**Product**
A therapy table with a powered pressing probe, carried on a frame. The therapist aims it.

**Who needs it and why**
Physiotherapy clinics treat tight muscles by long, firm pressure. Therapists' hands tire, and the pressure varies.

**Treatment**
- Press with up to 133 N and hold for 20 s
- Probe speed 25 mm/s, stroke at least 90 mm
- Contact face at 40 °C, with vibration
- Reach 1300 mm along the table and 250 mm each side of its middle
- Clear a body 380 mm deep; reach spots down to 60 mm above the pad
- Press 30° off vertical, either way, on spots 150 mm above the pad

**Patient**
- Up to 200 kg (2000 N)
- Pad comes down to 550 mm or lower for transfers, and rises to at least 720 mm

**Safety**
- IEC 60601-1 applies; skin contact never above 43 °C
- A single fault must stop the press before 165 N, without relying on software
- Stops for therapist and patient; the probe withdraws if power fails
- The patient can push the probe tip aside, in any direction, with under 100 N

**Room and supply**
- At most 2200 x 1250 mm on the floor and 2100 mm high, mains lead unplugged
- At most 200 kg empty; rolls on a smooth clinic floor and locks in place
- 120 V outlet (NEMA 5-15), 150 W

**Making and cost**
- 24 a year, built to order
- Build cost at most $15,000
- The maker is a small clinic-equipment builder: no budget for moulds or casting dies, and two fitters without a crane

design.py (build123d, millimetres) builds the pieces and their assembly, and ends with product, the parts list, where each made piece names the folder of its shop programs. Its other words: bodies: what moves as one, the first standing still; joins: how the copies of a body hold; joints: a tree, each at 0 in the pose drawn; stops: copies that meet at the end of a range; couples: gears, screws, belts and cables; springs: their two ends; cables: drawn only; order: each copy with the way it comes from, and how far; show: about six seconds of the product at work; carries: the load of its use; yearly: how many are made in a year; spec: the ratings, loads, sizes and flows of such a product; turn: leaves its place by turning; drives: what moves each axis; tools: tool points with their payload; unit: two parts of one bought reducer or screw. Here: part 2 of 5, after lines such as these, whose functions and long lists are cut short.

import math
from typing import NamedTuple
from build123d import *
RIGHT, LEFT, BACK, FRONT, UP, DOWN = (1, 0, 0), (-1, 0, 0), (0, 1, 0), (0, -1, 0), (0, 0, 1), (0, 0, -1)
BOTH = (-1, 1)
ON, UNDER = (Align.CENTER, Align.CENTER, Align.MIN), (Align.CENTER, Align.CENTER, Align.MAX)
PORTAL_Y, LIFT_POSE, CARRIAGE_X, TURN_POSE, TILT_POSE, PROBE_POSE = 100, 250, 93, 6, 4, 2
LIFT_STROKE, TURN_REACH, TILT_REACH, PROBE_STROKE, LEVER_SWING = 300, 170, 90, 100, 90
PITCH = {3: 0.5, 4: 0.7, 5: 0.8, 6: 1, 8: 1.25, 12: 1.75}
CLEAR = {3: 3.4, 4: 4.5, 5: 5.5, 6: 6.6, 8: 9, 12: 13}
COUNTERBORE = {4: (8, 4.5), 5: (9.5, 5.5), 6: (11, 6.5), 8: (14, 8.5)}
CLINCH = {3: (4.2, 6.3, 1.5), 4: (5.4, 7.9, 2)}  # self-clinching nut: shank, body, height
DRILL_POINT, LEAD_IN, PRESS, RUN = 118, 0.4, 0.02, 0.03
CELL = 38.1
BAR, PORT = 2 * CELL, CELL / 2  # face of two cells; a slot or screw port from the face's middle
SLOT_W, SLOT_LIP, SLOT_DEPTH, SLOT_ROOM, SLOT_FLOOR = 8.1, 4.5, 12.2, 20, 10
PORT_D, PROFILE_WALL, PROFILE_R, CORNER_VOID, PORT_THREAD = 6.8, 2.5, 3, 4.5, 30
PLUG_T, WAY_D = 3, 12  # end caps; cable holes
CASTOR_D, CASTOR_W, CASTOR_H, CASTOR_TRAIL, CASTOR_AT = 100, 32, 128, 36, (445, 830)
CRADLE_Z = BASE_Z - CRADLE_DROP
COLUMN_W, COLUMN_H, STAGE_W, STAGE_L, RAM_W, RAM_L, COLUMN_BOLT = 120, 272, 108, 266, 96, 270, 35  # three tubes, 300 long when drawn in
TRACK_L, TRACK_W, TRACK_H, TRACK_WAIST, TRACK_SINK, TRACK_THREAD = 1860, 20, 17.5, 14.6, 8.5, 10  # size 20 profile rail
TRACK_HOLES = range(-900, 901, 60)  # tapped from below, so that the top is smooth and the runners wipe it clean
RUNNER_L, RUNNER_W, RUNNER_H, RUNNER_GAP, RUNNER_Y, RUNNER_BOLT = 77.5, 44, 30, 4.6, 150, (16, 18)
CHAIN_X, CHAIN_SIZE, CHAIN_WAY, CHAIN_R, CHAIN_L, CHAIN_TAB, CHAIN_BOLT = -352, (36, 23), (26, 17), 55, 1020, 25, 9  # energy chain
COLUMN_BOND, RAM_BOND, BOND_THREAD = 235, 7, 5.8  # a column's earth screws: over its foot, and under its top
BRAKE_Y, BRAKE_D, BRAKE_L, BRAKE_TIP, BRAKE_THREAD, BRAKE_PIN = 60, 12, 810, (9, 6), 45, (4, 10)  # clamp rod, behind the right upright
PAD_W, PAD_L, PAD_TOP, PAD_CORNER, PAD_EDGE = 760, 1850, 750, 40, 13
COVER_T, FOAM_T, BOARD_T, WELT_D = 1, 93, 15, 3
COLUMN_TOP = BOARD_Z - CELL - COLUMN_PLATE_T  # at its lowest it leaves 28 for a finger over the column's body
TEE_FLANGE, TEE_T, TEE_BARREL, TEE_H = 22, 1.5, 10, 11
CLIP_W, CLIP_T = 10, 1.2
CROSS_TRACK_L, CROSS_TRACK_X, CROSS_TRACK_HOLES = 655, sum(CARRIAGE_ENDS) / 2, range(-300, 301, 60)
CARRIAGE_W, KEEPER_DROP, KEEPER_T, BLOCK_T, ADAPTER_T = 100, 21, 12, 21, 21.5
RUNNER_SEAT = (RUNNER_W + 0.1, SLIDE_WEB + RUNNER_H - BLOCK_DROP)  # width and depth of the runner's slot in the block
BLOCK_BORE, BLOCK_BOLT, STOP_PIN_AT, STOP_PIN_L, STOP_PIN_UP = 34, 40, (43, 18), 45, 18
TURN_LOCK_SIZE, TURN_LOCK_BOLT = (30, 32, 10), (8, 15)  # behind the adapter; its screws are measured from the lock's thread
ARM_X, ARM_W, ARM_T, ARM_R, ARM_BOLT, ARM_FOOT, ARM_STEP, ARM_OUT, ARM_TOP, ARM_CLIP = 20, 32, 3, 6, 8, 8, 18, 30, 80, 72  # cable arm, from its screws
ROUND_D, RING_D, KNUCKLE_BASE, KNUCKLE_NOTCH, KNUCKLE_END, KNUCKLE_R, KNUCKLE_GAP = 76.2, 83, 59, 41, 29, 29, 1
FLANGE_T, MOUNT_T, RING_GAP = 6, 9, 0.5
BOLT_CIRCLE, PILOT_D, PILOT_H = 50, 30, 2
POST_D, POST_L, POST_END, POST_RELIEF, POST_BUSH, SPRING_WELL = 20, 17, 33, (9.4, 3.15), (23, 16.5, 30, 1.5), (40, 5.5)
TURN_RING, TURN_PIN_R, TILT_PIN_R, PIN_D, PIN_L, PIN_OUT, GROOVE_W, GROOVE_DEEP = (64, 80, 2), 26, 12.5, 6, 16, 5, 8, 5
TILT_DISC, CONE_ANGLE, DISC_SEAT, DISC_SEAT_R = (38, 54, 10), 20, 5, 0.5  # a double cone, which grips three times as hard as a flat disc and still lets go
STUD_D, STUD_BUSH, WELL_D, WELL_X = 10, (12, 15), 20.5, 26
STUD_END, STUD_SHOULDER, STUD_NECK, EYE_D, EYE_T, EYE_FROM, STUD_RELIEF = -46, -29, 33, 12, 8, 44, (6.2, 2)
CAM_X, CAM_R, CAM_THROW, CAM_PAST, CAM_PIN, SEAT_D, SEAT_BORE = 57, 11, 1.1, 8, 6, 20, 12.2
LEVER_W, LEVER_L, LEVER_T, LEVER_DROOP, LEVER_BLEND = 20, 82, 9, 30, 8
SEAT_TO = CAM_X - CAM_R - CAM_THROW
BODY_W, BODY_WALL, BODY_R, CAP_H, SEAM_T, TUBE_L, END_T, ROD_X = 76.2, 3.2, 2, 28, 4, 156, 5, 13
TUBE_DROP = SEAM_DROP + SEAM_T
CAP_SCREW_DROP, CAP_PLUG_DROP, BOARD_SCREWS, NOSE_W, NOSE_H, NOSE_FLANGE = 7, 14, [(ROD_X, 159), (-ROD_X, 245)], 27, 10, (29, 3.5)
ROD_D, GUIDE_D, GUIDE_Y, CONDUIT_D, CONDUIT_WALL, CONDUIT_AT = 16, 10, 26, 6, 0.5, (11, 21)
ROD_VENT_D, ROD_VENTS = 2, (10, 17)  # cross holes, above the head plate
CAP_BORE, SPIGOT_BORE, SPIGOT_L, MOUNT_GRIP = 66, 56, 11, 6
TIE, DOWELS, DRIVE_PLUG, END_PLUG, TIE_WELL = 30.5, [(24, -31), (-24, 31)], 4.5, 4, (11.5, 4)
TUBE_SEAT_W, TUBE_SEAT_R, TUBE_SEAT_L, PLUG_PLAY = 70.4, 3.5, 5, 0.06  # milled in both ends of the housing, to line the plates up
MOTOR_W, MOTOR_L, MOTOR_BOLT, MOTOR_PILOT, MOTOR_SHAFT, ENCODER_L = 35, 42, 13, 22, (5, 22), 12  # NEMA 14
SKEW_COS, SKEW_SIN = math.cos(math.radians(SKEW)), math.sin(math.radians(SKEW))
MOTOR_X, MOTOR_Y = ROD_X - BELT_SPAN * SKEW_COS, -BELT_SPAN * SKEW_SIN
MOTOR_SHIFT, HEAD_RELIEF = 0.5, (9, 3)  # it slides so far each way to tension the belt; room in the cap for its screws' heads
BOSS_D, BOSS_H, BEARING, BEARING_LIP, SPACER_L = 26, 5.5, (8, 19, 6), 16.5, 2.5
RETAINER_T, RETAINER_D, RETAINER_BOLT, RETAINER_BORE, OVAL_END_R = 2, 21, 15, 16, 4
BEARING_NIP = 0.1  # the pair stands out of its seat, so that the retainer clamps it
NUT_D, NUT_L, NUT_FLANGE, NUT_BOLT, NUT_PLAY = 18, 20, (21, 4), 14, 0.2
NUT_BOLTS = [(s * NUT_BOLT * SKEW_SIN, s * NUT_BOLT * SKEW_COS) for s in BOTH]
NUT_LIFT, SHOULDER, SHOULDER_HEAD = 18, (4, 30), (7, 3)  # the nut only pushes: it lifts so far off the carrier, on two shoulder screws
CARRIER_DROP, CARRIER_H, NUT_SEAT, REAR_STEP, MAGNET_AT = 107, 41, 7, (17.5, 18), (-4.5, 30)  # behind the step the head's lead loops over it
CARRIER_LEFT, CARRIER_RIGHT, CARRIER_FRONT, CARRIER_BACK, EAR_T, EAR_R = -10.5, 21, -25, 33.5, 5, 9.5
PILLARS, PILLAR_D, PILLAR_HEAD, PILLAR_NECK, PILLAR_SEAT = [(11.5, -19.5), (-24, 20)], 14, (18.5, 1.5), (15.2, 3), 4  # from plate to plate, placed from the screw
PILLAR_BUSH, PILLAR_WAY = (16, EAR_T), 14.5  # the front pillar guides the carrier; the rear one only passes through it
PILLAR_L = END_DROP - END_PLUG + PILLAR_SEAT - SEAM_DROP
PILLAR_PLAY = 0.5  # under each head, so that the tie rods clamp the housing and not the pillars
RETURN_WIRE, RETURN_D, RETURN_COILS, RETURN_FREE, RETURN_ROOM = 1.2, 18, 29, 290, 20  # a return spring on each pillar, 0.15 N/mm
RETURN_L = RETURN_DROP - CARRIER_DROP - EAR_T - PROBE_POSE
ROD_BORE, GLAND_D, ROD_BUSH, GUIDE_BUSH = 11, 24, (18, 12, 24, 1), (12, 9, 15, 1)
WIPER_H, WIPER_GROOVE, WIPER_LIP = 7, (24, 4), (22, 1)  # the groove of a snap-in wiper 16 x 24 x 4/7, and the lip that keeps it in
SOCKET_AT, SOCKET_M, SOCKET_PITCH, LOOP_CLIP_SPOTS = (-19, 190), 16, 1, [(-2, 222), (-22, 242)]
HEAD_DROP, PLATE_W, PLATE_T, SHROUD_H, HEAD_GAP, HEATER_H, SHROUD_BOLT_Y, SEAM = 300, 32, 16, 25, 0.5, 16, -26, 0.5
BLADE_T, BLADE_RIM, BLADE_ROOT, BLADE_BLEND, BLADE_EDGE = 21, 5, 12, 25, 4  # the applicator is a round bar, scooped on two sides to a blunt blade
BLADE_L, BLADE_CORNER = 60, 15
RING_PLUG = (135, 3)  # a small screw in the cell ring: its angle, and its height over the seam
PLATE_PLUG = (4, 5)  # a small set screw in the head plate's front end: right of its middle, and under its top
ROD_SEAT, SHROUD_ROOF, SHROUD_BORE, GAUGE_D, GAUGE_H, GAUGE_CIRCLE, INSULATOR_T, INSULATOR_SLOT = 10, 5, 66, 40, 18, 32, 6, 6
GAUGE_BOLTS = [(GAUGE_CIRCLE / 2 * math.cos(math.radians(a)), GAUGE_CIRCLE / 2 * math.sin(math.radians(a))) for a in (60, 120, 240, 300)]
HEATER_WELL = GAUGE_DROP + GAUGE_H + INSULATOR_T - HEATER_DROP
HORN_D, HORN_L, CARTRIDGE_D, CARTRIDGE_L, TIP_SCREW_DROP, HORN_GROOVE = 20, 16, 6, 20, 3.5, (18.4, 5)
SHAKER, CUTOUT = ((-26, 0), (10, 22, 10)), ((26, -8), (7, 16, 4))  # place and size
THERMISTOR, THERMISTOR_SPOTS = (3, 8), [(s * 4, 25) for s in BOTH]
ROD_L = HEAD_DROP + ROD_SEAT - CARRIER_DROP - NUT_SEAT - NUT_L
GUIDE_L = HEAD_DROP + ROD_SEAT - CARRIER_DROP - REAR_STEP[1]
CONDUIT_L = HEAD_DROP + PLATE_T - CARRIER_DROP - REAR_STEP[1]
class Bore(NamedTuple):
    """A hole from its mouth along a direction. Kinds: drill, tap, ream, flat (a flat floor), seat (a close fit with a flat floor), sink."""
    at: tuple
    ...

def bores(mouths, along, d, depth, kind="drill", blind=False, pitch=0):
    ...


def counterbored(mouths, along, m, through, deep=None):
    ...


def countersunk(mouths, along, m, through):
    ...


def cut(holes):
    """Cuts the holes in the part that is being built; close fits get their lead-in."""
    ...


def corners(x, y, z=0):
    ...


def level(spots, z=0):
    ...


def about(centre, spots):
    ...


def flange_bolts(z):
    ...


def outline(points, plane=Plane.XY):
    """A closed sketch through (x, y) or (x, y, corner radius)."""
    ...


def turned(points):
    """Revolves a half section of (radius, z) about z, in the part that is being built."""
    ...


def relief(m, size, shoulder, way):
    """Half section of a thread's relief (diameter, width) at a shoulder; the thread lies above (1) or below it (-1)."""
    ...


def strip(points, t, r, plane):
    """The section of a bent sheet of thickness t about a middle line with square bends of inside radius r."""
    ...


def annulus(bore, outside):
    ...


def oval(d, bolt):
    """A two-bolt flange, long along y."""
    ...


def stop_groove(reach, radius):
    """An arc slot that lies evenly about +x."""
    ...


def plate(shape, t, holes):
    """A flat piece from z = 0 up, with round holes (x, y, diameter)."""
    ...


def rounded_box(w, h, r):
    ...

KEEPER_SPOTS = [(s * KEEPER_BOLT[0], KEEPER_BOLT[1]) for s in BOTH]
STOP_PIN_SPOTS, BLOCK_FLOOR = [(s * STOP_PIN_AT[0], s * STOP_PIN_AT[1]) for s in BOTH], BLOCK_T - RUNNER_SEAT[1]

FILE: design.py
CARRIAGE_BLOCK_HOLES = (bores([(x, s * y, 0) for x, y in KEEPER_SPOTS for s in BOTH], DOWN, 5, 12, "tap", True) + counterbored(corners(*RUNNER_BOLT[::-1], -BLOCK_T), UP, 5, BLOCK_FLOOR)
                        + bores(corners(BLOCK_BOLT, BLOCK_BOLT, -BLOCK_T), UP, 6, 12, "tap", True) + bores(level(STOP_PIN_SPOTS, -RUNNER_SEAT[1]), DOWN, PIN_D - PRESS, BLOCK_FLOOR, "ream")
                        + bores([(0, 0, -RUNNER_SEAT[1])], DOWN, BLOCK_BORE, BLOCK_FLOOR, "flat")
                        + bores([(ARM_X + s * ARM_BOLT, CARRIAGE_W / 2, -BLOCK_T / 2) for s in BOTH], FRONT, 5, 10, "tap", True))


def make_carriage_block():
    with BuildPart() as block:
        Box(CARRIAGE_W, CARRIAGE_W, BLOCK_T, align=UNDER)
        chamfer(block.edges().filter_by(Plane.XY), SEAM)
        Box(CARRIAGE_W, *RUNNER_SEAT, align=UNDER, mode=Mode.SUBTRACT)
        cut(CARRIAGE_BLOCK_HOLES)
    return block.part


RING_SEAT, RING_SEAT_D = TURN_RING[2] - RING_GAP, (TURN_RING[0] - 0.2, TURN_RING[1] + 0.2)
TURN_LOCK_DROP = ADAPTER_T + RING_GAP + FLANGE_T / 2  # from the adapter's top to the middle of the flange's rim
ADAPTER_HOLES = (counterbored(corners(BLOCK_BOLT, BLOCK_BOLT, -ADAPTER_T), UP, 6, ADAPTER_T) + bores(level(STOP_PIN_SPOTS), DOWN, PIN_D + RUN, 8, "ream", True)
                 + bores([(s * TURN_LOCK_BOLT[0], CARRIAGE_W / 2, TURN_LOCK_BOLT[1] - TURN_LOCK_DROP) for s in BOTH], FRONT, 5, 12, "tap", True)
                 + bores([(0, 0, 0)], DOWN, *SPRING_WELL, "flat") + bores([(0, 0, -SPRING_WELL[1])], DOWN, POST_BUSH[0], ADAPTER_T - SPRING_WELL[1], "seat"))


def make_adapter():
    with BuildPart() as adapter:
        Box(CARRIAGE_W, CARRIAGE_W, ADAPTER_T, align=UNDER)
        chamfer(adapter.edges().filter_by(Plane.XY), SEAM)
        cut(ADAPTER_HOLES)
        extrude(Pos(0, 0, -ADAPTER_T) * annulus(*RING_SEAT_D), RING_SEAT, dir=UP, mode=Mode.SUBTRACT)  # seat of the friction ring
        extrude(Pos(0, 0, -ADAPTER_T) * stop_groove(TURN_REACH, TURN_PIN_R), GROOVE_DEEP, dir=UP, mode=Mode.SUBTRACT)  # for the turn's stop pin
    return adapter.part


TURN_LOCK_SPOTS = [(s * TURN_LOCK_BOLT[0], TURN_LOCK_BOLT[1]) for s in BOTH]
TURN_LOCK_HOLES = bores(level(TURN_LOCK_SPOTS), UP, CLEAR[5], TURN_LOCK_SIZE[2]) + bores([(0, 0, 0)], UP, 6, TURN_LOCK_SIZE[2], "tap")
TURN_LOCK_FROM = -TURN_LOCK_SIZE[1] / 4


def make_turn_lock():
    """Reaches down behind the adapter, and holds the lever whose brass tip bears on the turn flange's rim."""
    with BuildPart() as lock:
        with Locations((0, TURN_LOCK_FROM, 0)):
            Box(*TURN_LOCK_SIZE, align=(Align.CENTER, Align.MIN, Align.MIN))
        cut(TURN_LOCK_HOLES)
    return lock.part


ARM_LINE = [(ARM_T / 2, -ARM_FOOT), (ARM_T / 2, ARM_STEP), (ARM_OUT - ARM_T / 2, ARM_STEP), (ARM_OUT - ARM_T / 2, ARM_TOP)]


def make_cable_arm():
    with BuildPart() as arm:
        extrude(strip(ARM_LINE, ARM_T, ARM_R, Plane.YZ), ARM_W / 2, both=True)
        cut(bores([(s * ARM_BOLT, 0, 0) for s in BOTH], BACK, CLEAR[5], ARM_T) + bores([(0, ARM_OUT, ARM_CLIP)], FRONT, CLINCH[4][0], ARM_T))
    return arm.part


# ================================================================ Swivel

PILOT_R = (PILOT_D - RUN) / 2
TURN_FLANGE_HOLES = countersunk(flange_bolts(0), DOWN, 6, FLANGE_T) + bores([(TURN_PIN_R, 0, 0)], DOWN, PIN_D - PRESS, FLANGE_T, "ream")


POST_R = (POST_D - RUN) / 2
FLANGE_UNDERSIDE = [(0, -FLANGE_T - PILOT_H), (PILOT_R - SEAM, -FLANGE_T - PILOT_H), (PILOT_R, SEAM - FLANGE_T - PILOT_H), (PILOT_R, -FLANGE_T),
                    (RING_D / 2 - SEAM, -FLANGE_T), (RING_D / 2, SEAM - FLANGE_T)]
FLANGE_POST = [(POST_R - SEAM, POST_L), (POST_R, POST_L - SEAM), (POST_R, 0, 0.4), (RING_D / 2 - SEAM, 0), (RING_D / 2, -SEAM)]
FLANGE_THREAD = [(0, POST_END), (4.8, POST_END), (6, POST_END - 1.2)]


def make_turn_flange():
    with BuildPart() as flange:
        turned(FLANGE_THREAD + relief(12, POST_RELIEF, POST_L, 1) + FLANGE_POST + FLANGE_UNDERSIDE[::-1])
        cut(TURN_FLANGE_HOLES)
    return flange.part


def ring(bore, outside, height):
    """A plain ring standing on z = 0."""
    with BuildPart() as body:
        Cylinder(outside / 2, height, align=ON)
        Cylinder(bore / 2, height, align=ON, mode=Mode.SUBTRACT)
    return body.part


def make_friction_ring():
    return ring(*TURN_RING)


def cone_r(depth):
    """The radius of the tilt's friction cone, so far under a knuckle's face."""
    return TILT_DISC[1] / 2 - depth * math.tan(math.radians(CONE_ANGLE))


DISC_HALF = [(cone_r((TILT_DISC[2] - KNUCKLE_GAP) / 2), TILT_DISC[2] / 2), (cone_r(0), KNUCKLE_GAP / 2)]
DISC_RIM = DISC_HALF + [(r, -z) for r, z in DISC_HALF[::-1]]


def make_friction_disc():
    """About its middle; one cone is glued into the upper knuckle, the other grips the lower."""
    bore, _, length = TILT_DISC
    with BuildPart() as disc:
        turned([(bore / 2, length / 2), *DISC_RIM, (bore / 2, -length / 2)])
    return disc.part


FACE_X, DISC_ISLAND = -KNUCKLE_GAP / 2, TILT_DISC[0] - 1
DISC_GROOVE = [(FACE_X, DISC_ISLAND / 2), (FACE_X, cone_r(0)), (FACE_X - DISC_SEAT, cone_r(DISC_SEAT), DISC_SEAT_R), (FACE_X - DISC_SEAT, DISC_ISLAND / 2)]
KNUCKLE_HOLES = (bores(flange_bolts(KNUCKLE_BASE), DOWN, 6, 12, "tap", True) + bores([(TURN_PIN_R, 0, KNUCKLE_BASE)], DOWN, PIN_D + RUN, PIN_OUT + 1, "ream", True)
                 + bores([(FACE_X, 0, 0)], LEFT, STUD_BUSH[0], ROUND_D / 2 + FACE_X, "ream") + bores([(FACE_X, 0, TILT_PIN_R)], LEFT, PIN_D - PRESS, PIN_L - PIN_OUT + 1, "ream", True)
                 + bores([(-ROUND_D / 2, 0, 0)], RIGHT, WELL_D, ROUND_D / 2 - WELL_X, "flat"))


KNUCKLE_NOSE = [(0, -KNUCKLE_END), (ROUND_D / 2, -KNUCKLE_END, KNUCKLE_R)]
KNUCKLE_RIM = [(ROUND_D / 2 - SEAM, KNUCKLE_BASE), (ROUND_D / 2, KNUCKLE_BASE - SEAM)]
KNUCKLE_RECESS = [(PILOT_D / 2 + SEAM, KNUCKLE_BASE), (PILOT_D / 2, KNUCKLE_BASE - SEAM), (PILOT_D / 2, KNUCKLE_BASE - PILOT_H - SEAM), (0, KNUCKLE_BASE - PILOT_H - SEAM)]


def make_knuckle():
    """One half of the tilt joint, about its axis along x; the tongue lies at -x."""
    with BuildPart() as knuckle:
        turned(KNUCKLE_NOSE + KNUCKLE_RIM[::-1] + KNUCKLE_RECESS)
        with Locations((FACE_X, 0, KNUCKLE_NOTCH)):
            Box(ROUND_D, 2 * ROUND_D, 2 * ROUND_D, align=(Align.MIN, Align.CENTER, Align.MAX), mode=Mode.SUBTRACT)
        cut(KNUCKLE_HOLES)
        revolve(outline(DISC_GROOVE), Axis.X, mode=Mode.SUBTRACT)  # seat of the friction disc
        extrude(Plane((FACE_X, 0, 0), DOWN, RIGHT) * stop_groove(TILT_REACH, TILT_PIN_R), GROOVE_DEEP, dir=LEFT, mode=Mode.SUBTRACT)  # for the other knuckle's pin
    return knuckle.part


STUD_HOLES = bores([(0, EYE_T / 2, CAM_X)], FRONT, CAM_PIN + RUN, EYE_T, "ream")
STUD_R, CENTRE_D = (STUD_D - RUN) / 2, 3
STUD_THREAD = [(0, STUD_END), (3.1, STUD_END), (4, STUD_END + 0.9)]
STUD_JOURNAL = [(STUD_R - SEAM, STUD_SHOULDER), (STUD_R, STUD_SHOULDER + SEAM), (STUD_R, STUD_NECK - 1), (EYE_D / 2, STUD_NECK)]
STUD_BALL = [(0, CAM_X + EYE_D / 2), (EYE_D / 2, CAM_X + EYE_D / 2, EYE_D / 2 - 0.2)]


def make_clamp_stud():
    """Along z, with the swivel's middle at the origin: M8 for the dome nut, a journal, and a ball-ended eye."""
    with BuildPart() as stud:
        turned(STUD_THREAD + relief(8, STUD_RELIEF, STUD_SHOULDER, -1) + STUD_JOURNAL + STUD_BALL[::-1])
        with Locations(*[(0, s * (EYE_T + EYE_D) / 2, EYE_FROM) for s in BOTH]):
            Box(2 * EYE_D, EYE_D, 2 * EYE_D, align=ON, mode=Mode.SUBTRACT)
        cut(STUD_HOLES + bores([(0, 0, STUD_END)], UP, CENTRE_D, CENTRE_D / 2 / math.tan(math.radians(30)), "sink"))  # with its centre hole
    return stud.part


def make_cam_seat():
    with BuildPart() as seat:
        add(ring(SEAT_BORE, SEAT_D, SEAT_TO - WELL_X))
        chamfer(seat.edges().filter_by(GeomType.CIRCLE), LEAD_IN)
    return seat.part


CAM_LEVER_HOLES = bores([(0, 0, LEVER_W / 2)], DOWN, CAM_PIN - PRESS, LEVER_W, "ream")
FORK_W, FORK_R, FORK_FLOOR_R = EYE_T + 0.5, 2.5, 0.5


def lever_outline():
    """The cam, whose high point lies a little past the seat, blended into the handle."""
    with BuildSketch() as side:
        with Locations(PolarLine((0, 0), CAM_THROW, 180 + CAM_PAST - LEVER_DROOP) @ 1):
            Circle(CAM_R)
        SlotCenterPoint((LEVER_L / 2, 0), (LEVER_L, 0), LEVER_T)
        fillet([v for v in side.vertices() if 0 < v.X < CAM_R and abs(v.Y) > 1], LEVER_BLEND)
    return side.sketch


FORK = [(-2 * CAM_R, -FORK_W / 2), (EYE_D / 2, -FORK_W / 2, FORK_R), (EYE_D / 2, FORK_W / 2, FORK_R), (-2 * CAM_R, FORK_W / 2)]


def make_cam_lever():
    """About its pin along z, with the handle along x. The fork's two floors stop it on the stud, shut and open."""
    fork = Plane.XZ.rotated((0, 0, -LEVER_DROOP)).offset(-EYE_D / 2)
    with BuildPart() as gap:
        extrude(outline(FORK, fork), 2 * CAM_R, dir=fork.z_dir)
        fillet(gap.faces().sort_by(Axis(fork.origin, fork.z_dir))[0].edges(), FORK_FLOOR_R)
    with BuildPart() as lever:
        extrude(lever_outline(), LEVER_W / 2, both=True)
        add(gap.part, mode=Mode.SUBTRACT)
        cut(CAM_LEVER_HOLES)
    return lever.part


SPIGOT_R = (CAP_BORE - 0.05) / 2
MOUNT_RING_HOLES = (counterbored(flange_bolts(-MOUNT_T - SPIGOT_L), UP, 6, MOUNT_T + SPIGOT_L, MOUNT_T + SPIGOT_L - MOUNT_GRIP)
                    + [Bore((s * SPIGOT_R, 0, -MOUNT_T - CAP_SCREW_DROP), (-s, 0, 0), 4, (CAP_BORE - SPIGOT_BORE) / 2 + 1, "tap", pitch=PITCH[4]) for s in BOTH])


SPIGOT_END = -MOUNT_T - SPIGOT_L
MOUNT_HOLLOW = [(SPIGOT_BORE / 2, SPIGOT_END), (SPIGOT_BORE / 2, -MOUNT_T, 0.4), (0, -MOUNT_T)]
MOUNT_SPIGOT = [(SPIGOT_R - SEAM, SPIGOT_END), (SPIGOT_R, SPIGOT_END + SEAM), (SPIGOT_R, -MOUNT_T), (RING_D / 2 - SEAM, -MOUNT_T), (RING_D / 2, SEAM - MOUNT_T)]
MOUNT_PILOT = [(0, PILOT_H), (PILOT_R - SEAM, PILOT_H), (PILOT_R, PILOT_H - SEAM), (PILOT_R, 0), (RING_D / 2 - SEAM, 0), (RING_D / 2, -SEAM)]


def make_mount_ring():
    with BuildPart() as mount:
        turned(MOUNT_HOLLOW[::-1] + MOUNT_SPIGOT + MOUNT_PILOT[::-1])
        cut(MOUNT_RING_HOLES)
    return mount.part


# ================================================================ Actuator

PLUG_W = TUBE_SEAT_W - PLUG_PLAY
BODY_PLAN, PLUG_PLAN, TUBE_SEAT = rounded_box(BODY_W, BODY_W, BODY_R), rounded_box(PLUG_W, PLUG_W, TUBE_SEAT_R + 0.5), rounded_box(TUBE_SEAT_W, TUBE_SEAT_W, TUBE_SEAT_R)
PILLAR_SPOTS = about((ROD_X, 0), PILLARS)
CAP_WALL = (BODY_W - CAP_BORE) / 2
CAP_HOLES = (bores([(0, 0, 0)], DOWN, CAP_BORE, CAP_H, "seat") + bores(corners(TIE, TIE, -CAP_H), UP, 4, 12, "tap", True) + bores(level(DOWELS, -CAP_H), UP, 3 + RUN, 7, "ream", True)
             + bores([(MOTOR_X - MOTOR_BOLT, MOTOR_Y + s * MOTOR_BOLT, -CAP_H) for s in BOTH], UP, *HEAD_RELIEF, "flat")
             + [Bore((s * BODY_W / 2, 0, -CAP_SCREW_DROP), (-s, 0, 0), CLEAR[4], CAP_WALL + 1) for s in BOTH]
             + bores([(ROD_X, -BODY_W / 2, -CAP_PLUG_DROP)], BACK, 5, 2 * CAP_WALL, "tap"))  # a plugged hole for feeling the belt


def make_cap():
    with BuildPart() as cap:
        extrude(outline(BODY_PLAN), CAP_H, dir=DOWN)
        cut(CAP_HOLES)
    return cap.part


MOTOR_SPOTS = about((MOTOR_X, MOTOR_Y), corners(MOTOR_BOLT, MOTOR_BOLT))
RETAINER_SPOTS = [(ROD_X + s * RETAINER_BOLT * SKEW_SIN, s * RETAINER_BOLT * SKEW_COS) for s in BOTH]
DRIVE_T = SEAM_T + DRIVE_PLUG
MOTOR_ROOM = [(x, MOTOR_Y + s * (MOTOR_W / 2 + 0.5), r) for x, s, r in ((-BODY_W, -1, 0), *[(MOTOR_X + MOTOR_W / 2 + MOTOR_SHIFT, s, 3.5) for s in BOTH], (-BODY_W, 1, 0))]
MOTOR_SLOTS = [((MOTOR_X, MOTOR_Y), MOTOR_PILOT + 0.1)] + [(spot, CLEAR[3]) for spot in MOTOR_SPOTS]
DRIVE_PLATE_HOLES = (bores([(ROD_X, 0, -DRIVE_T)], UP, BEARING_LIP, DRIVE_T + BOSS_H, "flat") + bores([(ROD_X, 0, -DRIVE_T)], UP, BEARING[1], 2 * BEARING[2] - BEARING_NIP, "seat")
                     + bores(level(PILLAR_SPOTS, -DRIVE_T), UP, PILLAR_D, DRIVE_T + SEAM, "seat") + bores(corners(TIE, TIE, -DRIVE_T), UP, CLEAR[4], DRIVE_T)
                     + bores(level(RETAINER_SPOTS, -DRIVE_T), UP, 3, DRIVE_T, "tap") + bores(level(DOWELS), DOWN, 3 - PRESS, DRIVE_T, "ream"))


def motor_slot(at, width):
    with BuildSketch() as slot:
        with Locations(at):
            SlotCenterToCenter(2 * MOTOR_SHIFT, width)
    return slot.sketch


def make_drive_plate():
    """Carries motor and screw side by side, the motor in slots; its edge is the bright seam under the cap."""
    with BuildPart() as drive:
        extrude(outline(BODY_PLAN), SEAM_T, dir=DOWN)
        extrude(outline(PLUG_PLAN), DRIVE_T, dir=DOWN)
        chamfer(drive.edges().group_by(Axis.Z)[0], LEAD_IN)
        extrude(outline(MOTOR_ROOM, Plane.XY.offset(-SEAM_T)), DRIVE_PLUG, dir=DOWN, mode=Mode.SUBTRACT)
        with Locations((ROD_X, 0, 0)):
            Cylinder(BOSS_D / 2, BOSS_H, align=ON)
        for at, width in MOTOR_SLOTS:
            extrude(motor_slot(at, width), SEAM_T, dir=DOWN, mode=Mode.SUBTRACT)
        cut(DRIVE_PLATE_HOLES)
    return drive.part


RETAINER_HOLES = [(0, 0, RETAINER_BORE)] + [(0, s * RETAINER_BOLT, CLEAR[3]) for s in BOTH]


def make_bearing_retainer():
    return plate(oval(RETAINER_D, RETAINER_BOLT), RETAINER_T, RETAINER_HOLES)


HOUSING_HOLES = (bores([(x, -BODY_W / 2, TUBE_DROP - drop) for x, drop in BOARD_SCREWS], BACK, CLEAR[3], BODY_WALL)
                 + bores([(SOCKET_AT[0], BODY_W / 2, TUBE_DROP - SOCKET_AT[1])], FRONT, SOCKET_M, BODY_WALL, "tap", pitch=SOCKET_PITCH))


def make_housing():
    with BuildPart() as housing:
        with BuildSketch():
            RectangleRounded(BODY_W, BODY_W, BODY_R)
            Rectangle(BODY_W - 2 * BODY_WALL, BODY_W - 2 * BODY_WALL, mode=Mode.SUBTRACT)
        extrude(amount=-TUBE_L)
        for z in (0, TUBE_SEAT_L - TUBE_L):
            extrude(outline(TUBE_SEAT, Plane.XY.offset(z)), TUBE_SEAT_L, dir=DOWN, mode=Mode.SUBTRACT)
        cut(HOUSING_HOLES)
    return housing.part


END_PLATE_T = END_T + END_PLUG

FRONT_PLATE_HOLES = (bores([(ROD_X, 0, END_PLUG)], DOWN, GLAND_D, END_PLATE_T, "seat") + bores([(ROD_X, GUIDE_Y, END_PLUG)], DOWN, GUIDE_BUSH[0], END_PLATE_T, "ream")
                     + bores([(ROD_X + CONDUIT_AT[0], CONDUIT_AT[1], END_PLUG)], DOWN, CONDUIT_D + 1, END_PLATE_T) + bores(corners(TIE, TIE, END_PLUG), DOWN, CLEAR[4], END_PLATE_T)
                     + bores(corners(TIE, TIE, -END_T), UP, *TIE_WELL, "flat") + bores(level(PILLAR_SPOTS, END_PLUG), DOWN, PILLAR_HEAD[0], PILLAR_SEAT + PILLAR_PLAY, "seat"))


def make_front_plate():
    with BuildPart() as front:
        extrude(outline(BODY_PLAN), END_T, dir=DOWN)
        extrude(outline(PLUG_PLAN), END_PLUG, dir=UP)
        chamfer(front.edges().group_by(Axis.Z)[-1], SEAM)
        cut(FRONT_PLATE_HOLES)
    return front.part


ROD_GLAND_HOLES = bores([(0, 0, END_PLATE_T)], DOWN, ROD_BUSH[0], END_PLATE_T + NOSE_H, "seat") + bores([(0, 0, -NOSE_H)], UP, WIPER_LIP[0], WIPER_LIP[1] + WIPER_GROOVE[1], "flat")
GLAND_FIT, NOSE_PLAN, NOSE_FLANGE_PLAN = GLAND_D + 0.04, rounded_box(NOSE_W, NOSE_W, BODY_R), rounded_box(NOSE_FLANGE[0], NOSE_FLANGE[0], BODY_R)


def make_rod_gland():
    with BuildPart() as gland:
        extrude(outline(NOSE_PLAN), NOSE_H, dir=DOWN)
        extrude(outline(NOSE_FLANGE_PLAN), NOSE_FLANGE[1], dir=DOWN)
        Cylinder(GLAND_FIT / 2, END_PLATE_T, align=ON)
        chamfer(gland.edges().group_by(Axis.Z)[-1], SEAM)
        cut(ROD_GLAND_HOLES)
        with Locations((0, 0, WIPER_LIP[1] - NOSE_H)):
            Cylinder(WIPER_GROOVE[0] / 2, WIPER_GROOVE[1], align=ON, mode=Mode.SUBTRACT)
    return gland.part


ROD_SET_DROP, GUIDE_SET_DROP = (NUT_SEAT + NUT_L + CARRIER_H) / 2, (REAR_STEP[1] + CARRIER_H) / 2
SHOULDER_GUIDE = SHOULDER[1] - NUT_LIFT
NUT_CARRIER_HOLES = (bores([(0, 0, -NUT_SEAT)], DOWN, ROD_D, CARRIER_H - NUT_SEAT, "seat") + bores([(0, 0, -NUT_SEAT)], DOWN, NUT_D + NUT_PLAY, NUT_L, "seat")
                     + bores([(0, GUIDE_Y, -REAR_STEP[1])], DOWN, GUIDE_D, CARRIER_H - REAR_STEP[1], "ream") + bores([(*CONDUIT_AT, -REAR_STEP[1])], DOWN, CONDUIT_D + 0.1, CARRIER_H - REAR_STEP[1])
                     + bores([(*PILLARS[0], 0)], DOWN, PILLAR_BUSH[0], EAR_T + SEAM, "seat") + bores([(*PILLARS[1], 0)], DOWN, PILLAR_WAY, EAR_T)
                     + bores(level(NUT_BOLTS, -NUT_SEAT), DOWN, SHOULDER[0] + NUT_PLAY, SHOULDER_GUIDE)
                     + bores(level(NUT_BOLTS, -CARRIER_H), UP, SHOULDER_HEAD[0] + 0.5, CARRIER_H - NUT_SEAT - SHOULDER_GUIDE, "flat")
                     + bores([(CARRIER_RIGHT, 0, -ROD_SET_DROP)], LEFT, 4, CARRIER_RIGHT - ROD_D / 2 + 1, "tap") + bores([(CARRIER_LEFT, GUIDE_Y, -GUIDE_SET_DROP)], RIGHT, 4, -CARRIER_LEFT - GUIDE_D / 2 + 1, "tap")
                     + bores([(MAGNET_AT[0], CARRIER_FRONT, -MAGNET_AT[1])], BACK, 6.1, 3, blind=True))
(FRONT_EAR_X, FRONT_EAR_Y), (REAR_EAR_X, REAR_EAR_Y), EAR_BLEND, EAR_SLANT = *PILLARS, 4.5, 4
NOTCH_X, NOTCH_Y = FRONT_EAR_X - RETURN_ROOM / 2, FRONT_EAR_Y + RETURN_ROOM / 2
CARRIER_REAR = [(CARRIER_RIGHT, 10, 8), (12, CARRIER_BACK, 5), (CARRIER_LEFT + EAR_SLANT, CARRIER_BACK, 3)]
CARRIER = [(CARRIER_LEFT, CARRIER_FRONT, 2), (NOTCH_X, CARRIER_FRONT, 2), (NOTCH_X, NOTCH_Y, RETURN_ROOM / 2), (CARRIER_RIGHT, NOTCH_Y, 2), *CARRIER_REAR, (CARRIER_LEFT, CARRIER_BACK - EAR_SLANT, 3)]
CARRIER_EARS = [(CARRIER_LEFT, CARRIER_FRONT, 2), (FRONT_EAR_X - 2 * EAR_SLANT, CARRIER_FRONT, EAR_BLEND), (FRONT_EAR_X - EAR_SLANT, FRONT_EAR_Y - EAR_R, 6), (CARRIER_RIGHT, FRONT_EAR_Y - EAR_R, EAR_R),
                *CARRIER_REAR, (CARRIER_LEFT, REAR_EAR_Y + EAR_R, EAR_BLEND), *[(REAR_EAR_X - EAR_R, REAR_EAR_Y - s * EAR_R, 9) for s in BOTH], (CARRIER_LEFT, REAR_EAR_Y - EAR_R, EAR_BLEND)]
NUT_ROOM = [(-20, -18.5), (-2, -18.5, 4), (11.5, -4.5, 4), (11.5, 28.5), (-20, -4.5)]
LOOP_ROOM = [(-13, REAR_STEP[0], EAR_BLEND), (28, REAR_STEP[0]), (28, 42), (-13, 42)]


def make_nut_carrier():
    """Its front ear runs on a pillar, 48 or more above the rod's bush, so that a side load on the probe passes the nut by. A return spring stands under each ear."""
    with BuildPart() as carrier:
        extrude(outline(CARRIER), CARRIER_H, dir=DOWN)
        extrude(outline(CARRIER_EARS), EAR_T, dir=DOWN)
        extrude(outline(NUT_ROOM), NUT_SEAT, dir=DOWN, mode=Mode.SUBTRACT)
        extrude(outline(LOOP_ROOM), REAR_STEP[1], dir=DOWN, mode=Mode.SUBTRACT)
        cut(NUT_CARRIER_HOLES)
    return carrier.part


def rod(d, length, bore=0):
    """From z = 0 down, ground, with a lead-in at each end."""
    r = (d - RUN) / 2
    with BuildPart() as bar:
        turned([(bore / 2, -length), (r - SEAM, -length), (r, SEAM - length), (r, -SEAM), (r - SEAM, 0), (bore / 2, 0)])
    return bar.part


PUSH_ROD_HOLES = bores([(0, -ROD_D / 2, ROD_SEAT + up - ROD_L) for up in ROD_VENTS], BACK, ROD_VENT_D, (ROD_D - ROD_BORE) / 2 + 1)


def make_push_rod():
    """The cross holes let air in and out as the screw moves in its bore."""
    with BuildPart() as push:
        add(rod(ROD_D, ROD_L, ROD_BORE))
        cut(PUSH_ROD_HOLES)
    return push.part


PILLAR_R, PILLAR_HEAD_R, PILLAR_SHANK = (PILLAR_D - RUN) / 2, (PILLAR_HEAD[0] - RUN) / 2, PILLAR_L - PILLAR_HEAD[1] - PILLAR_NECK[1]
PILLAR_FOOT = [(PILLAR_NECK[0] / 2, -PILLAR_SHANK - 1), (PILLAR_NECK[0] / 2, PILLAR_HEAD[1] - PILLAR_L), (PILLAR_HEAD_R, PILLAR_HEAD[1] - PILLAR_L), (PILLAR_HEAD_R, -PILLAR_L)]
CENTRE_DEEP = CENTRE_D / 2 / math.tan(math.radians(30))


def make_pillar():
    """From z = 0 down. Its head carries the spring, and is centred in the front plate, clear of the seat's floor."""
    with BuildPart() as pillar:
        turned([(0, -CENTRE_DEEP), (CENTRE_D / 2, 0), (PILLAR_R - SEAM, 0), (PILLAR_R, -SEAM), (PILLAR_R, -PILLAR_SHANK), *PILLAR_FOOT, (0, -PILLAR_L)])
    return pillar.part


def make_return_spring():
    """Two draw the probe back, with or without power: each gives 23 N with the probe in and 38 N with it out."""
    return ring(RETURN_D - 2 * RETURN_WIRE, RETURN_D, RETURN_L)


def make_guide_rod():
    return rod(GUIDE_D, GUIDE_L)


def make_lead_tube():
    return ring(CONDUIT_D - 2 * CONDUIT_WALL, CONDUIT_D, CONDUIT_L)


# ================================================================ Head

PLATE_PLUG_MOUTH = (PLATE_PLUG[0], -ROUND_D / 2, -PLATE_PLUG[1])
HEAD_PLATE_HOLES = (bores([(0, 0, 0)], DOWN, ROD_D, ROD_SEAT, "seat") + bores([(0, GUIDE_Y, 0)], DOWN, GUIDE_D, ROD_SEAT, "seat") + bores([(*CONDUIT_AT, 0)], DOWN, CONDUIT_D + 0.1, PLATE_T)
                    + bores(level(GAUGE_BOLTS + [(0, SHROUD_BOLT_Y)]), DOWN, CLEAR[4], PLATE_T) + bores([(PLATE_W / 2, 0, -ROD_SEAT / 2)], LEFT, 4, (PLATE_W - ROD_D) / 2 + 1, "tap")
                    + bores([(0, ROUND_D / 2, -ROD_SEAT / 2)], FRONT, 4, ROUND_D / 2 - GUIDE_Y - GUIDE_D / 2 + 1, "tap") + bores([PLATE_PLUG_MOUTH], BACK, 3, 6, "tap", True))


def head_plate_plan():
    with BuildSketch() as plan:
        Circle(ROUND_D / 2)
        Rectangle(PLATE_W, 2 * ROUND_D, mode=Mode.INTERSECT)
        fillet(plan.vertices(), 1)
    return plan.sketch


def make_head_plate():
    with BuildPart() as head:
        extrude(head_plate_plan(), PLATE_T, dir=DOWN)
        cut(HEAD_PLATE_HOLES)
    return head.part


RING_PLUG_WAY = tuple(PolarLine((0, 0), 1, RING_PLUG[0]) @ 1)
RING_PLUG_MOUTH = Vector(RING_PLUG_WAY) * ROUND_D / 2 + (0, 0, RING_PLUG[1] - SHROUD_H)
CELL_RING_HOLES = (bores(level(GAUGE_BOLTS), DOWN, CLEAR[4], SHROUD_ROOF) + bores([(*CONDUIT_AT, 0)], DOWN, CONDUIT_D - CONDUIT_WALL, SHROUD_ROOF)
                   + bores([(0, SHROUD_BOLT_Y, 0)], DOWN, 4, SHROUD_ROOF, "tap") + bores([RING_PLUG_MOUTH], tuple(-Vector(RING_PLUG_WAY)), 3, (ROUND_D - SHROUD_BORE) / 2 + 0.5, "tap"))


def rim(z, way):
    """The broken edge of a head ring's face at z, which looks up (1) or down (-1)."""
    return [(ROUND_D / 2 - SEAM, z), (ROUND_D / 2, z - way * SEAM)]


SHROUD_HOLLOW = [(SHROUD_BORE / 2, -SHROUD_H), (SHROUD_BORE / 2, -SHROUD_ROOF, 0.4), (0, -SHROUD_ROOF)]


def make_cell_ring():
    """Shrouds the load cell, clear of everything below it."""
    with BuildPart() as shroud:
        turned([(0, 0)] + rim(0, 1) + rim(-SHROUD_H, -1)[::-1] + SHROUD_HOLLOW)
        cut(CELL_RING_HOLES)
    return shroud.part


INSULATOR_HOLES = bores(level(GAUGE_BOLTS), DOWN, CLEAR[4], INSULATOR_T)


def make_thermal_spacer():
    with BuildPart() as spacer:
        Cylinder(GAUGE_D / 2, INSULATOR_T, align=UNDER)
        with BuildSketch():  # way for the heater's leads
            SlotCenterPoint((GAUGE_D / 2, 0), (0, 0), INSULATOR_SLOT)
        extrude(amount=-INSULATOR_T, mode=Mode.SUBTRACT)
        cut(INSULATOR_HOLES)
    return spacer.part


HEATER_FLOOR = HEATER_H - HEATER_WELL
HEATER_RING_HOLES = (counterbored(level(GAUGE_BOLTS, -HEATER_H), UP, 4, HEATER_FLOOR) + bores([(0, 0, -HEATER_WELL)], DOWN, CARTRIDGE_D + RUN, CARTRIDGE_L + 2, "ream", True)
                     + bores(level(THERMISTOR_SPOTS, -HEATER_WELL), DOWN, THERMISTOR[0] + 0.1, THERMISTOR[1], blind=True))
POCKET_R, HORN_R, HORN_END = 3, (HORN_D - RUN) / 2, -HEATER_H - HORN_L
HEATER_HORN = [(0, HORN_END), (HORN_R - 1, HORN_END), (HORN_R, HORN_END + 1), (HORN_R, -HEATER_H), *rim(-HEATER_H, -1)]
HEATER_HOLLOW = [(SHROUD_BORE / 2, 0), (SHROUD_BORE / 2, -HEATER_WELL, 0.4), (0, -HEATER_WELL)]


def heater_pocket(at, size):
    return Pos(*at, -HEATER_WELL) * outline(rounded_box(size[0] + 0.2, size[1] + 0.2, POCKET_R))


def make_heater_ring():
    """Its horn carries the heat down into the applicator, whose set screw runs in a groove so that it cannot drop."""
    with BuildPart() as heater:
        turned(HEATER_HORN + rim(0, 1)[::-1] + HEATER_HOLLOW)
        extrude(Pos(0, 0, -HEATER_H - TIP_SCREW_DROP) * annulus(HORN_GROOVE[0], HORN_D + 1), HORN_GROOVE[1] / 2, both=True, mode=Mode.SUBTRACT)
        for at, size in (SHAKER, CUTOUT):
            extrude(heater_pocket(at, size), size[2], dir=DOWN, mode=Mode.SUBTRACT)
        cut(HEATER_RING_HOLES)
    return heater.part


TIP_MOUTH = [(ROUND_D / 2, 0, -TIP_SCREW_DROP)]
APPLICATOR_HOLES = (bores([(0, 0, 0)], DOWN, HORN_D, HORN_L + 1, "seat") + bores(TIP_MOUTH, LEFT, 4, (ROUND_D - HORN_D) / 2 + 1, "tap")
                    + bores(TIP_MOUTH, LEFT, 4.2, 16))
BLADE_END = [(ROUND_D / 2, -BLADE_L, BLADE_CORNER), (0, -BLADE_L)]
SHOULDER_SLOPE = (BLADE_ROOT - BLADE_RIM) / (ROUND_D - BLADE_T) * 2
SCOOP = [(ROUND_D, SHOULDER_SLOPE * ROUND_D / 2 - BLADE_RIM, 0), (BLADE_T / 2, -BLADE_ROOT, BLADE_BLEND), (BLADE_T / 2, -2 * BLADE_L, 0)]


def make_applicator():
    """It turns on the horn to lie along or across a muscle, and its set screw clamps it there."""
    with BuildPart() as tip:
        turned([(0, 0)] + rim(0, 1) + BLADE_END)
        extrude([outline([(s * y, z, r) for y, z, r in SCOOP], Plane.YZ).face() for s in BOTH], ROUND_D, both=True, mode=Mode.SUBTRACT)
        fillet([edge for edge in tip.edges(Select.LAST) if edge.geom_type != GeomType.LINE and abs(edge.center().Y) > BLADE_T / 2 - 0.1], BLADE_EDGE)
        cut(APPLICATOR_HOLES)
    return tip.part


# ================================================================ Standard parts, by the names of their standards

CAP_HEAD = {3: (5.5, 2.5), 4: (7, 3), 5: (8.5, 4), 6: (10, 5), 8: (13, 6)}  # diameter, key
BUTTON_HEAD = {3: (5.7, 1.65, 2), 4: (7.6, 2.2, 2.5), 5: (9.5, 2.75, 3), 6: (10.5, 3.3, 4), 8: (14, 4.4, 5)}  # diameter, height, key
SUNK_HEAD = 2.24  # diameters
NUTS = {("ISO4032", 4): (7, 3.2), ("ISO4035", 8): (13, 4), ("ISO4035", 12): (18, 6), ("ISO7040", 12): (18, 10.8), ("DIN1587", 8): (13, 6.4)}  # flats, height
WASHERS = {4: (4.3, 9, 0.8), 8: (8.4, 16, 1.6)}
CLINCH_SHANK = 0.9


def hexagon(flats, height, z=0, mode=Mode.ADD):
    extrude(Pos(0, 0, z) * outline([tuple(PolarLine((0, 0), flats / math.sqrt(3), a) @ 1)[:2] for a in range(0, 360, 60)]), abs(height), dir=UP if height > 0 else DOWN, mode=mode)


def shank(m, length):
    """Half section of a screw's point and shank, from its tip up."""
    return [(0, -length), (0.4 * m, -length), (m / 2, 0.1 * m - length)]


def make_standard(name):
    kind, size = name.split()
    m, length = (*[float(n) for n in size.lstrip("M").split("x")], 0)[:2]
    with BuildPart() as part:
        if kind == "ISO4762":
            d, key = CAP_HEAD[m]
            turned([*shank(m, length), (m / 2, 0), (d / 2, 0), (d / 2, 0.9 * m), (d / 2 - 0.1 * m, m), (0, m)])
            hexagon(key, -0.55 * m, m, Mode.SUBTRACT)
        elif kind == "ISO7380":
            d, height, key = BUTTON_HEAD[m]
            turned([*shank(m, length), (m / 2, 0), (d / 2, 0), (d / 2, 0.15 * height), (0.33 * d, height, 0.4 * m), (0, height)])
            hexagon(key, -0.6 * height, height, Mode.SUBTRACT)
        elif kind == "ISO10642":
            turned([*shank(m, length), (m / 2, (1 - SUNK_HEAD) * m / 2), (SUNK_HEAD * m / 2, 0), (0, 0)])
            hexagon(BUTTON_HEAD[m][2], -0.4 * m, 0, Mode.SUBTRACT)
        elif kind in ("ISO4026", "ROD"):
            turned([*shank(m, length), (m / 2, 0), (0, 0)])
            if kind == "ISO4026":
                hexagon(m / 2, -0.39 * min(length, 1.25 * m), 0, Mode.SUBTRACT)
        elif (kind, m) in NUTS:
            flats, height = NUTS[kind, m]
            hexagon(flats, height)
            if kind == "ISO7040":
                Cylinder(0.47 * flats, 1.2 * m, align=ON)
            if kind == "DIN1587":
                turned([(0, 0), (0.47 * flats, 0), (0.47 * flats, 2 * m, 0.46 * flats), (0, 2 * m)])
            Cylinder(m / 2, 1.2 * m, align=ON, mode=Mode.SUBTRACT)
        elif kind == "ISO7089":
            add(ring(*WASHERS[m]))
        elif kind in ("ISO2338", "MAGNET", "STUD"):
            Cylinder(m / 2, length, align=ON)
            chamfer(part.edges().filter_by(GeomType.CIRCLE), 0.05 * m)
        elif kind == "CLINCH":
            stem, body, height = CLINCH[m]
            turned([(m / 2, -CLINCH_SHANK), (stem / 2, -CLINCH_SHANK), (stem / 2, 0), (body / 2, 0), (body / 2, height), (m / 2, height)])
        elif kind == "STANDOFF":
            add(ring(m, CLINCH[m][0], length))
        elif kind == "ORING":
            Torus((m + length) / 2, length / 2)
    return part.part


# ================================================================ Bought parts, drawn to their catalogue sizes

NUT_SIZE, NUT_RIB, NUT_END, NUT_BALL = (22, 13.5, 6.4), (7.8, 1.2), 8, 3.5  # T-slot nut


def make_slot_nut(m):
    """Its shoulders bear on the lips at z = 0; the slot runs along x. A sprung ball on the slot's floor keeps it where it is put."""
    length, w, t = NUT_SIZE
    half = [(w / 2 - 2.4, -t), (w / 2, 2.4 - t), (w / 2, 0), (NUT_RIB[0] / 2, 0), (NUT_RIB[0] / 2, NUT_RIB[1])]
    with BuildPart() as nut:
        extrude(outline(half + [(-y, z) for y, z in half[::-1]], Plane.YZ.offset(-NUT_END)), length, dir=RIGHT)
        with Locations((length - NUT_END - NUT_BALL / 2 - 0.6, 0, SLOT_LIP - SLOT_DEPTH + NUT_BALL / 2)):
            Sphere(NUT_BALL / 2)
        Cylinder(m / 2, 3 * t, mode=Mode.SUBTRACT)
    return nut.part


PEG_D, PEG_L, PEG_RIBS, PEG_OVER_RIBS, PEG_LEAD = 5.5, 8, 4, 7.1, (5, 2)  # an end cap's peg; its lead-in's tip and length


def make_end_cap(rows):
    """Each peg stands clear in its port and grips with crush ribs, which take up the scatter of the ports' size and spacing."""
    tip, lead = PEG_LEAD
    with BuildPart() as peg:
        with BuildSketch():
            Circle(PEG_D / 2)
            with PolarLocations(PEG_D / 2, PEG_RIBS):
                RegularPolygon((PEG_OVER_RIBS - PEG_D) / 2, 3)
        extrude(amount=-PEG_L)
        revolve(outline([(0, 0), (PORT_D / 2, 0), (PORT_D / 2, lead - PEG_L), (tip / 2, -PEG_L), (0, -PEG_L)], Plane.XZ), Axis.Z, mode=Mode.INTERSECT)
    with BuildPart() as cap:
        extrude(outline(rounded_box(BAR, rows * CELL, PROFILE_R)), PLUG_T, dir=UP)
        chamfer(cap.edges().group_by(Axis.Z)[-1], 1)
        with GridLocations(CELL, CELL, 2, rows):
            add(peg.part)
    return cap.part


CASTOR_HEAD, CASTOR_STEM, CASTOR_HUB, CASTOR_SHEET, CASTOR_AXLE = (50, 8), 25, 36, 2.5, 8
AXLE_AT = (CASTOR_TRAIL, CASTOR_D / 2 - CASTOR_H)


def make_castor_fork():
    """With its stem at the origin and its brake pedal over the wheel."""
    head, deep = CASTOR_HEAD
    with BuildPart() as fork:
        turned([(0, -deep), (head / 2, -deep), (head / 2, 0, 2.5), (6, 0), (6, CASTOR_STEM - 1), (5, CASTOR_STEM), (0, CASTOR_STEM)])
        leg = [(-14, -deep), (AXLE_AT[0] - 8, AXLE_AT[1] - 12, 8), (AXLE_AT[0] + 14, AXLE_AT[1] - 12, 8), (AXLE_AT[0] + 14, -18), (14, -deep)]
        for s in BOTH:
            extrude(outline(leg, Plane.XZ.offset(s * (CASTOR_HUB + CASTOR_SHEET) / 2)), CASTOR_SHEET / 2, both=True)
        extrude(outline([(AXLE_AT[0], -21), (70, -25), (98, -38), (98, -35), (71, -22), (AXLE_AT[0], -18)], Plane.XZ), CASTOR_HUB / 2, both=True)
        with Locations(Location((AXLE_AT[0], 0, AXLE_AT[1]), (90, 0, 0))):
            Cylinder(CASTOR_AXLE / 2, CASTOR_HUB + 4 * CASTOR_SHEET)
    return fork.part


def make_castor_wheel():
    """About z."""
    half = [(CASTOR_AXLE / 2 + 0.05, CASTOR_HUB / 2 - 0.1, 0), (9, CASTOR_HUB / 2 - 0.1, 0), (9, 8, 0), (37, 8, 0), (37, CASTOR_W / 2, 0), (CASTOR_D / 2, CASTOR_W / 2, 6)]
    with BuildPart() as wheel:
        turned([(r, -z, blend) for r, z, blend in half] + half[::-1])
    return wheel.part


COLUMN_COLLAR, COLUMN_THREAD, COLUMN_SOCKET, COLUMN_PLAY = (6, 10), 12, (16, 6, 200), 0.4  # a tube's collar: how much wider it is, and its height
RAM_FOOT = COLUMN_TOP - LIFT_POSE - RAM_L - CRADLE_Z  # drawn in, above the column's foot
STAGE_FOOT = RAM_FOOT - COLUMN_COLLAR[1]
COLUMN_EARTH, RAM_EARTHS = (-COLUMN_W / 2, 0, COLUMN_BOND), [((s * RAM_W / 2, 0, -RAM_BOND), (-s, 0, 0)) for s in BOTH]


def column_tube(w, z, length, play=0, mode=Mode.ADD):
    extrude(outline(rounded_box(w + play, w + play, 12 + (w + play - COLUMN_W) / 4), Plane.XY.offset(z)), length, dir=UP, mode=mode)


def column_bore(w, floor):
    """Room for the next tube, whose collar stops at each end of half the stroke."""
    column_tube(w, floor, COLUMN_H, COLUMN_PLAY, Mode.SUBTRACT)
    column_tube(w + COLUMN_COLLAR[0], floor, COLUMN_COLLAR[1] + LIFT_STROKE / 2, COLUMN_PLAY, Mode.SUBTRACT)


def make_column_body():
    """Motor, worm and screws stay undrawn; a socket stands on each side."""
    d, proud, up = COLUMN_SOCKET
    with BuildPart() as body:
        column_tube(COLUMN_W, 0, COLUMN_H)
        column_bore(STAGE_W, STAGE_FOOT)
        for s in BOTH:
            with Locations(Plane((s * COLUMN_W / 2, 0, up), z_dir=(s, 0, 0))):
                Cylinder(d / 2, proud, align=ON)
        cut(bores(corners(COLUMN_BOLT, COLUMN_BOLT), UP, 8, COLUMN_THREAD) + bores([COLUMN_EARTH], RIGHT, 4, BOND_THREAD))
    return body.part


def make_column_stage():
    with BuildPart() as stage:
        column_tube(STAGE_W, 0, STAGE_L)
        column_tube(STAGE_W + COLUMN_COLLAR[0], 0, COLUMN_COLLAR[1])
        column_bore(RAM_W, COLUMN_COLLAR[1])
    return stage.part


def make_column_ram():
    with BuildPart() as ram:
        column_tube(RAM_W, -RAM_L, RAM_L)
        column_tube(RAM_W + COLUMN_COLLAR[0], -RAM_L, COLUMN_COLLAR[1])
        cut(bores(corners(COLUMN_BOLT, COLUMN_BOLT), DOWN, 8, COLUMN_THREAD) + [Bore(at, way, 4, BOND_THREAD + 1) for at, way in RAM_EARTHS])
    return ram.part


RUNNER_THREAD = 6  # depth of a carriage's threads


def track_section(play):
    half = [(TRACK_W / 2, 0), (TRACK_W / 2, 3.5), (TRACK_WAIST / 2, 6), (TRACK_WAIST / 2, 13), (TRACK_W / 2, 15), (TRACK_W / 2, TRACK_H)]
    half = [(x + play, z + play * (z == TRACK_H)) for x, z in half]
    return outline(half + [(-x, z) for x, z in half[::-1]], Plane.XZ)


TRACK_MOUTHS, RUNNER_MOUTHS = [(0, y, 0) for y in TRACK_HOLES], corners(*RUNNER_BOLT, RUNNER_H)


def make_track():
    with BuildPart() as track:
        extrude(track_section(0), TRACK_L / 2, both=True)
        cut(bores(TRACK_MOUTHS, UP, 6, TRACK_THREAD))
    return track.part


def make_cross_track():
    with BuildPart() as track:
        extrude(track_section(0), CROSS_TRACK_L / 2, both=True)
        mouths = [(0, y, TRACK_H) for y in CROSS_TRACK_HOLES]
        cut(bores(mouths, DOWN, 6, TRACK_H) + bores(mouths, DOWN, COUNTERBORE[5][0], TRACK_SINK))
    return track.part


def make_runner():
    with BuildPart() as block:
        with Locations((0, 0, RUNNER_GAP)):
            Box(RUNNER_W, RUNNER_L, RUNNER_H - RUNNER_GAP, align=ON)
        extrude(track_section(0.05), RUNNER_L, both=True, mode=Mode.SUBTRACT)
        cut(bores(RUNNER_MOUTHS, DOWN, 5, RUNNER_THREAD))
    return block.part


BRAKE_INSERT, BRAKE_HUB, BRAKE_TEETH, BRAKE_BUTTON, BRAKE_HANDLE = (18, 18), (25, -4, 26), (14, 12), 11, 92  # the insert's diameter and bore depth; the hub's diameter, foot and top


def make_lever_insert():
    """Bored to the origin for the rod's end; its teeth are drawn as a hexagon."""
    (d, deep), (_, low, top) = BRAKE_INSERT, BRAKE_HUB
    with BuildPart() as insert:
        turned([(0, -deep), (d / 2, -deep), (d / 2, low), (BRAKE_BUTTON / 2, low), (BRAKE_BUTTON / 2, top, 1), (0, top)])
        hexagon(*BRAKE_TEETH, low)
        cut(bores([(0, 0, -deep)], UP, BRAKE_D + 0.05, deep) + bores([(0, d / 2, -BRAKE_PIN[1])], FRONT, BRAKE_PIN[0], d))
    return insert.part


def make_clamp_lever():
    """Lifted against its spring, it drops onto the insert's teeth at any angle."""
    d, low, top = BRAKE_HUB
    with BuildPart() as lever:
        turned([(0, low), (d / 2, low), (d / 2, top, 4), (0, top)])
        extrude(outline([(0, top - 20), (BRAKE_HANDLE, top + 8, 4), (BRAKE_HANDLE, top + 18, 4), (0, top - 8)], Plane.XZ), 6, both=True)
        hexagon(*BRAKE_TEETH, low, Mode.SUBTRACT)
        cut(bores([(0, 0, top)], DOWN, BRAKE_BUTTON + 0.2, top - low))
    return lever.part


TURN_STUD, TURN_HUB, TURN_HANDLE = 20, (14, 14), 45


def make_turn_lever():
    """M6; its brass tip, at the origin, bears on the turn flange."""
    (d, out), (hub, height) = LOCK_TIP, TURN_HUB
    top = TURN_STUD + height
    with BuildPart() as lever:
        turned([(0, 0), (d / 2, 0), (d / 2, out), (2.4, out), (3, out + 0.6), (3, TURN_STUD), (hub / 2, TURN_STUD), (hub / 2, top, 2), (0, top)])
        extrude(outline([(0, top - 8), (TURN_HANDLE, top, 2), (TURN_HANDLE, top + 5, 2), (0, top - 1)], Plane.XZ), 4, both=True)
    return lever.part


CHAIN_FLOOR, CHAIN_LINK = (CHAIN_SIZE[1] - CHAIN_WAY[1]) / 2, 30
CHAIN_BEND = (PORTAL_Y - CHAIN_L + math.pi * CHAIN_R) / 2


def make_chain_end():
    """The energy chain's last link, with its tab at the origin."""
    with BuildPart() as end:
        Box(CHAIN_SIZE[0], CHAIN_TAB, CHAIN_FLOOR, align=ON)
        with BuildSketch(Plane.XZ.offset(CHAIN_TAB / 2)):
            with Locations((0, CHAIN_SIZE[1] / 2)):
                Rectangle(*CHAIN_SIZE)
                Rectangle(*CHAIN_WAY, mode=Mode.SUBTRACT)
        extrude(amount=CHAIN_LINK)
        cut(bores([(s * CHAIN_BOLT, 0, 0) for s in BOTH], UP, CLEAR[4], CHAIN_FLOOR))
    return end.part


BUFFER_STUD = 10


def make_buffer(d, height, m):
    with BuildPart() as buffer:
        turned([*shank(m, BUFFER_STUD), (m / 2, 0), (d / 2, 0), (d / 2, height, 1), (0, height)])
    return buffer.part


def make_tee_nut():
    with BuildPart() as nut:
        turned([(4, TEE_T - TEE_H), (TEE_BARREL / 2, TEE_T - TEE_H), (TEE_BARREL / 2, 0), (TEE_FLANGE / 2, 0), (TEE_FLANGE / 2, TEE_T), (4, TEE_T)])
    return nut.part


def make_staple():
    crown, leg, wire, w = 12.8, 10, 0.65, 0.95
    half = [(crown / 2 - wire, 0), (crown / 2 - wire, wire - leg), (crown / 2, wire - leg), (crown / 2, wire)]
    with BuildPart() as staple:
        extrude(outline(half + [(-x, z) for x, z in half[::-1]], Plane.XZ), w / 2, both=True)
    return staple.part


WELT_OUT = (PAD_EDGE + WELT_D / 2) * math.cos(math.radians(45)) - PAD_EDGE


def make_welt():
    """The piping in the seam round the pad's top."""
    with BuildPart() as welt:
        extrude(outline(rounded_box(PAD_W + 2 * WELT_OUT + WELT_D, PAD_L + 2 * WELT_OUT + WELT_D, PAD_CORNER + WELT_OUT + WELT_D / 2)), WELT_D / 2, both=True)
        extrude(outline(rounded_box(PAD_W + 2 * WELT_OUT - WELT_D, PAD_L + 2 * WELT_OUT - WELT_D, PAD_CORNER + WELT_OUT - WELT_D / 2)), WELT_D / 2, both=True, mode=Mode.SUBTRACT)
        fillet(welt.edges().filter_by(Plane.XY), 0.49 * WELT_D)
    return welt.part


def clip_eye(d):
    """Where a P-clip holds its cable, from its screw; the cable runs along y."""
    return -d / 2 - 8, 0, d / 2 + CLIP_T


def make_clip(d):
    x, _, z = clip_eye(d)
    with BuildPart() as clip:
        with BuildSketch(Plane.XZ):
            with Locations((x, z)):
                Circle(d / 2 + CLIP_T)
            with Locations((x, 0)):
                Rectangle(CLIP_W / 2 - x, 2 * CLIP_T, align=(Align.MIN, Align.MIN))
            with Locations((x, z)):
                Circle(d / 2, mode=Mode.SUBTRACT)
        extrude(amount=CLIP_W / 2, both=True)
        Cylinder(2.2, 4 * CLIP_T, mode=Mode.SUBTRACT)
    return clip.part


def make_grommet(hole_d, panel):
    hole, bore, flange, lip = hole_d / 2, 0.75 * hole_d / 2, hole_d / 2 + 2.5, 2
    with BuildPart() as grommet:
        turned([(bore, -panel - 2 * lip), (hole - 0.5, -panel - 2 * lip), (hole + 0.8, -panel), (hole, -panel), (hole, 0), (flange, 0), (flange, lip, 1), (bore, lip)])
    return grommet.part
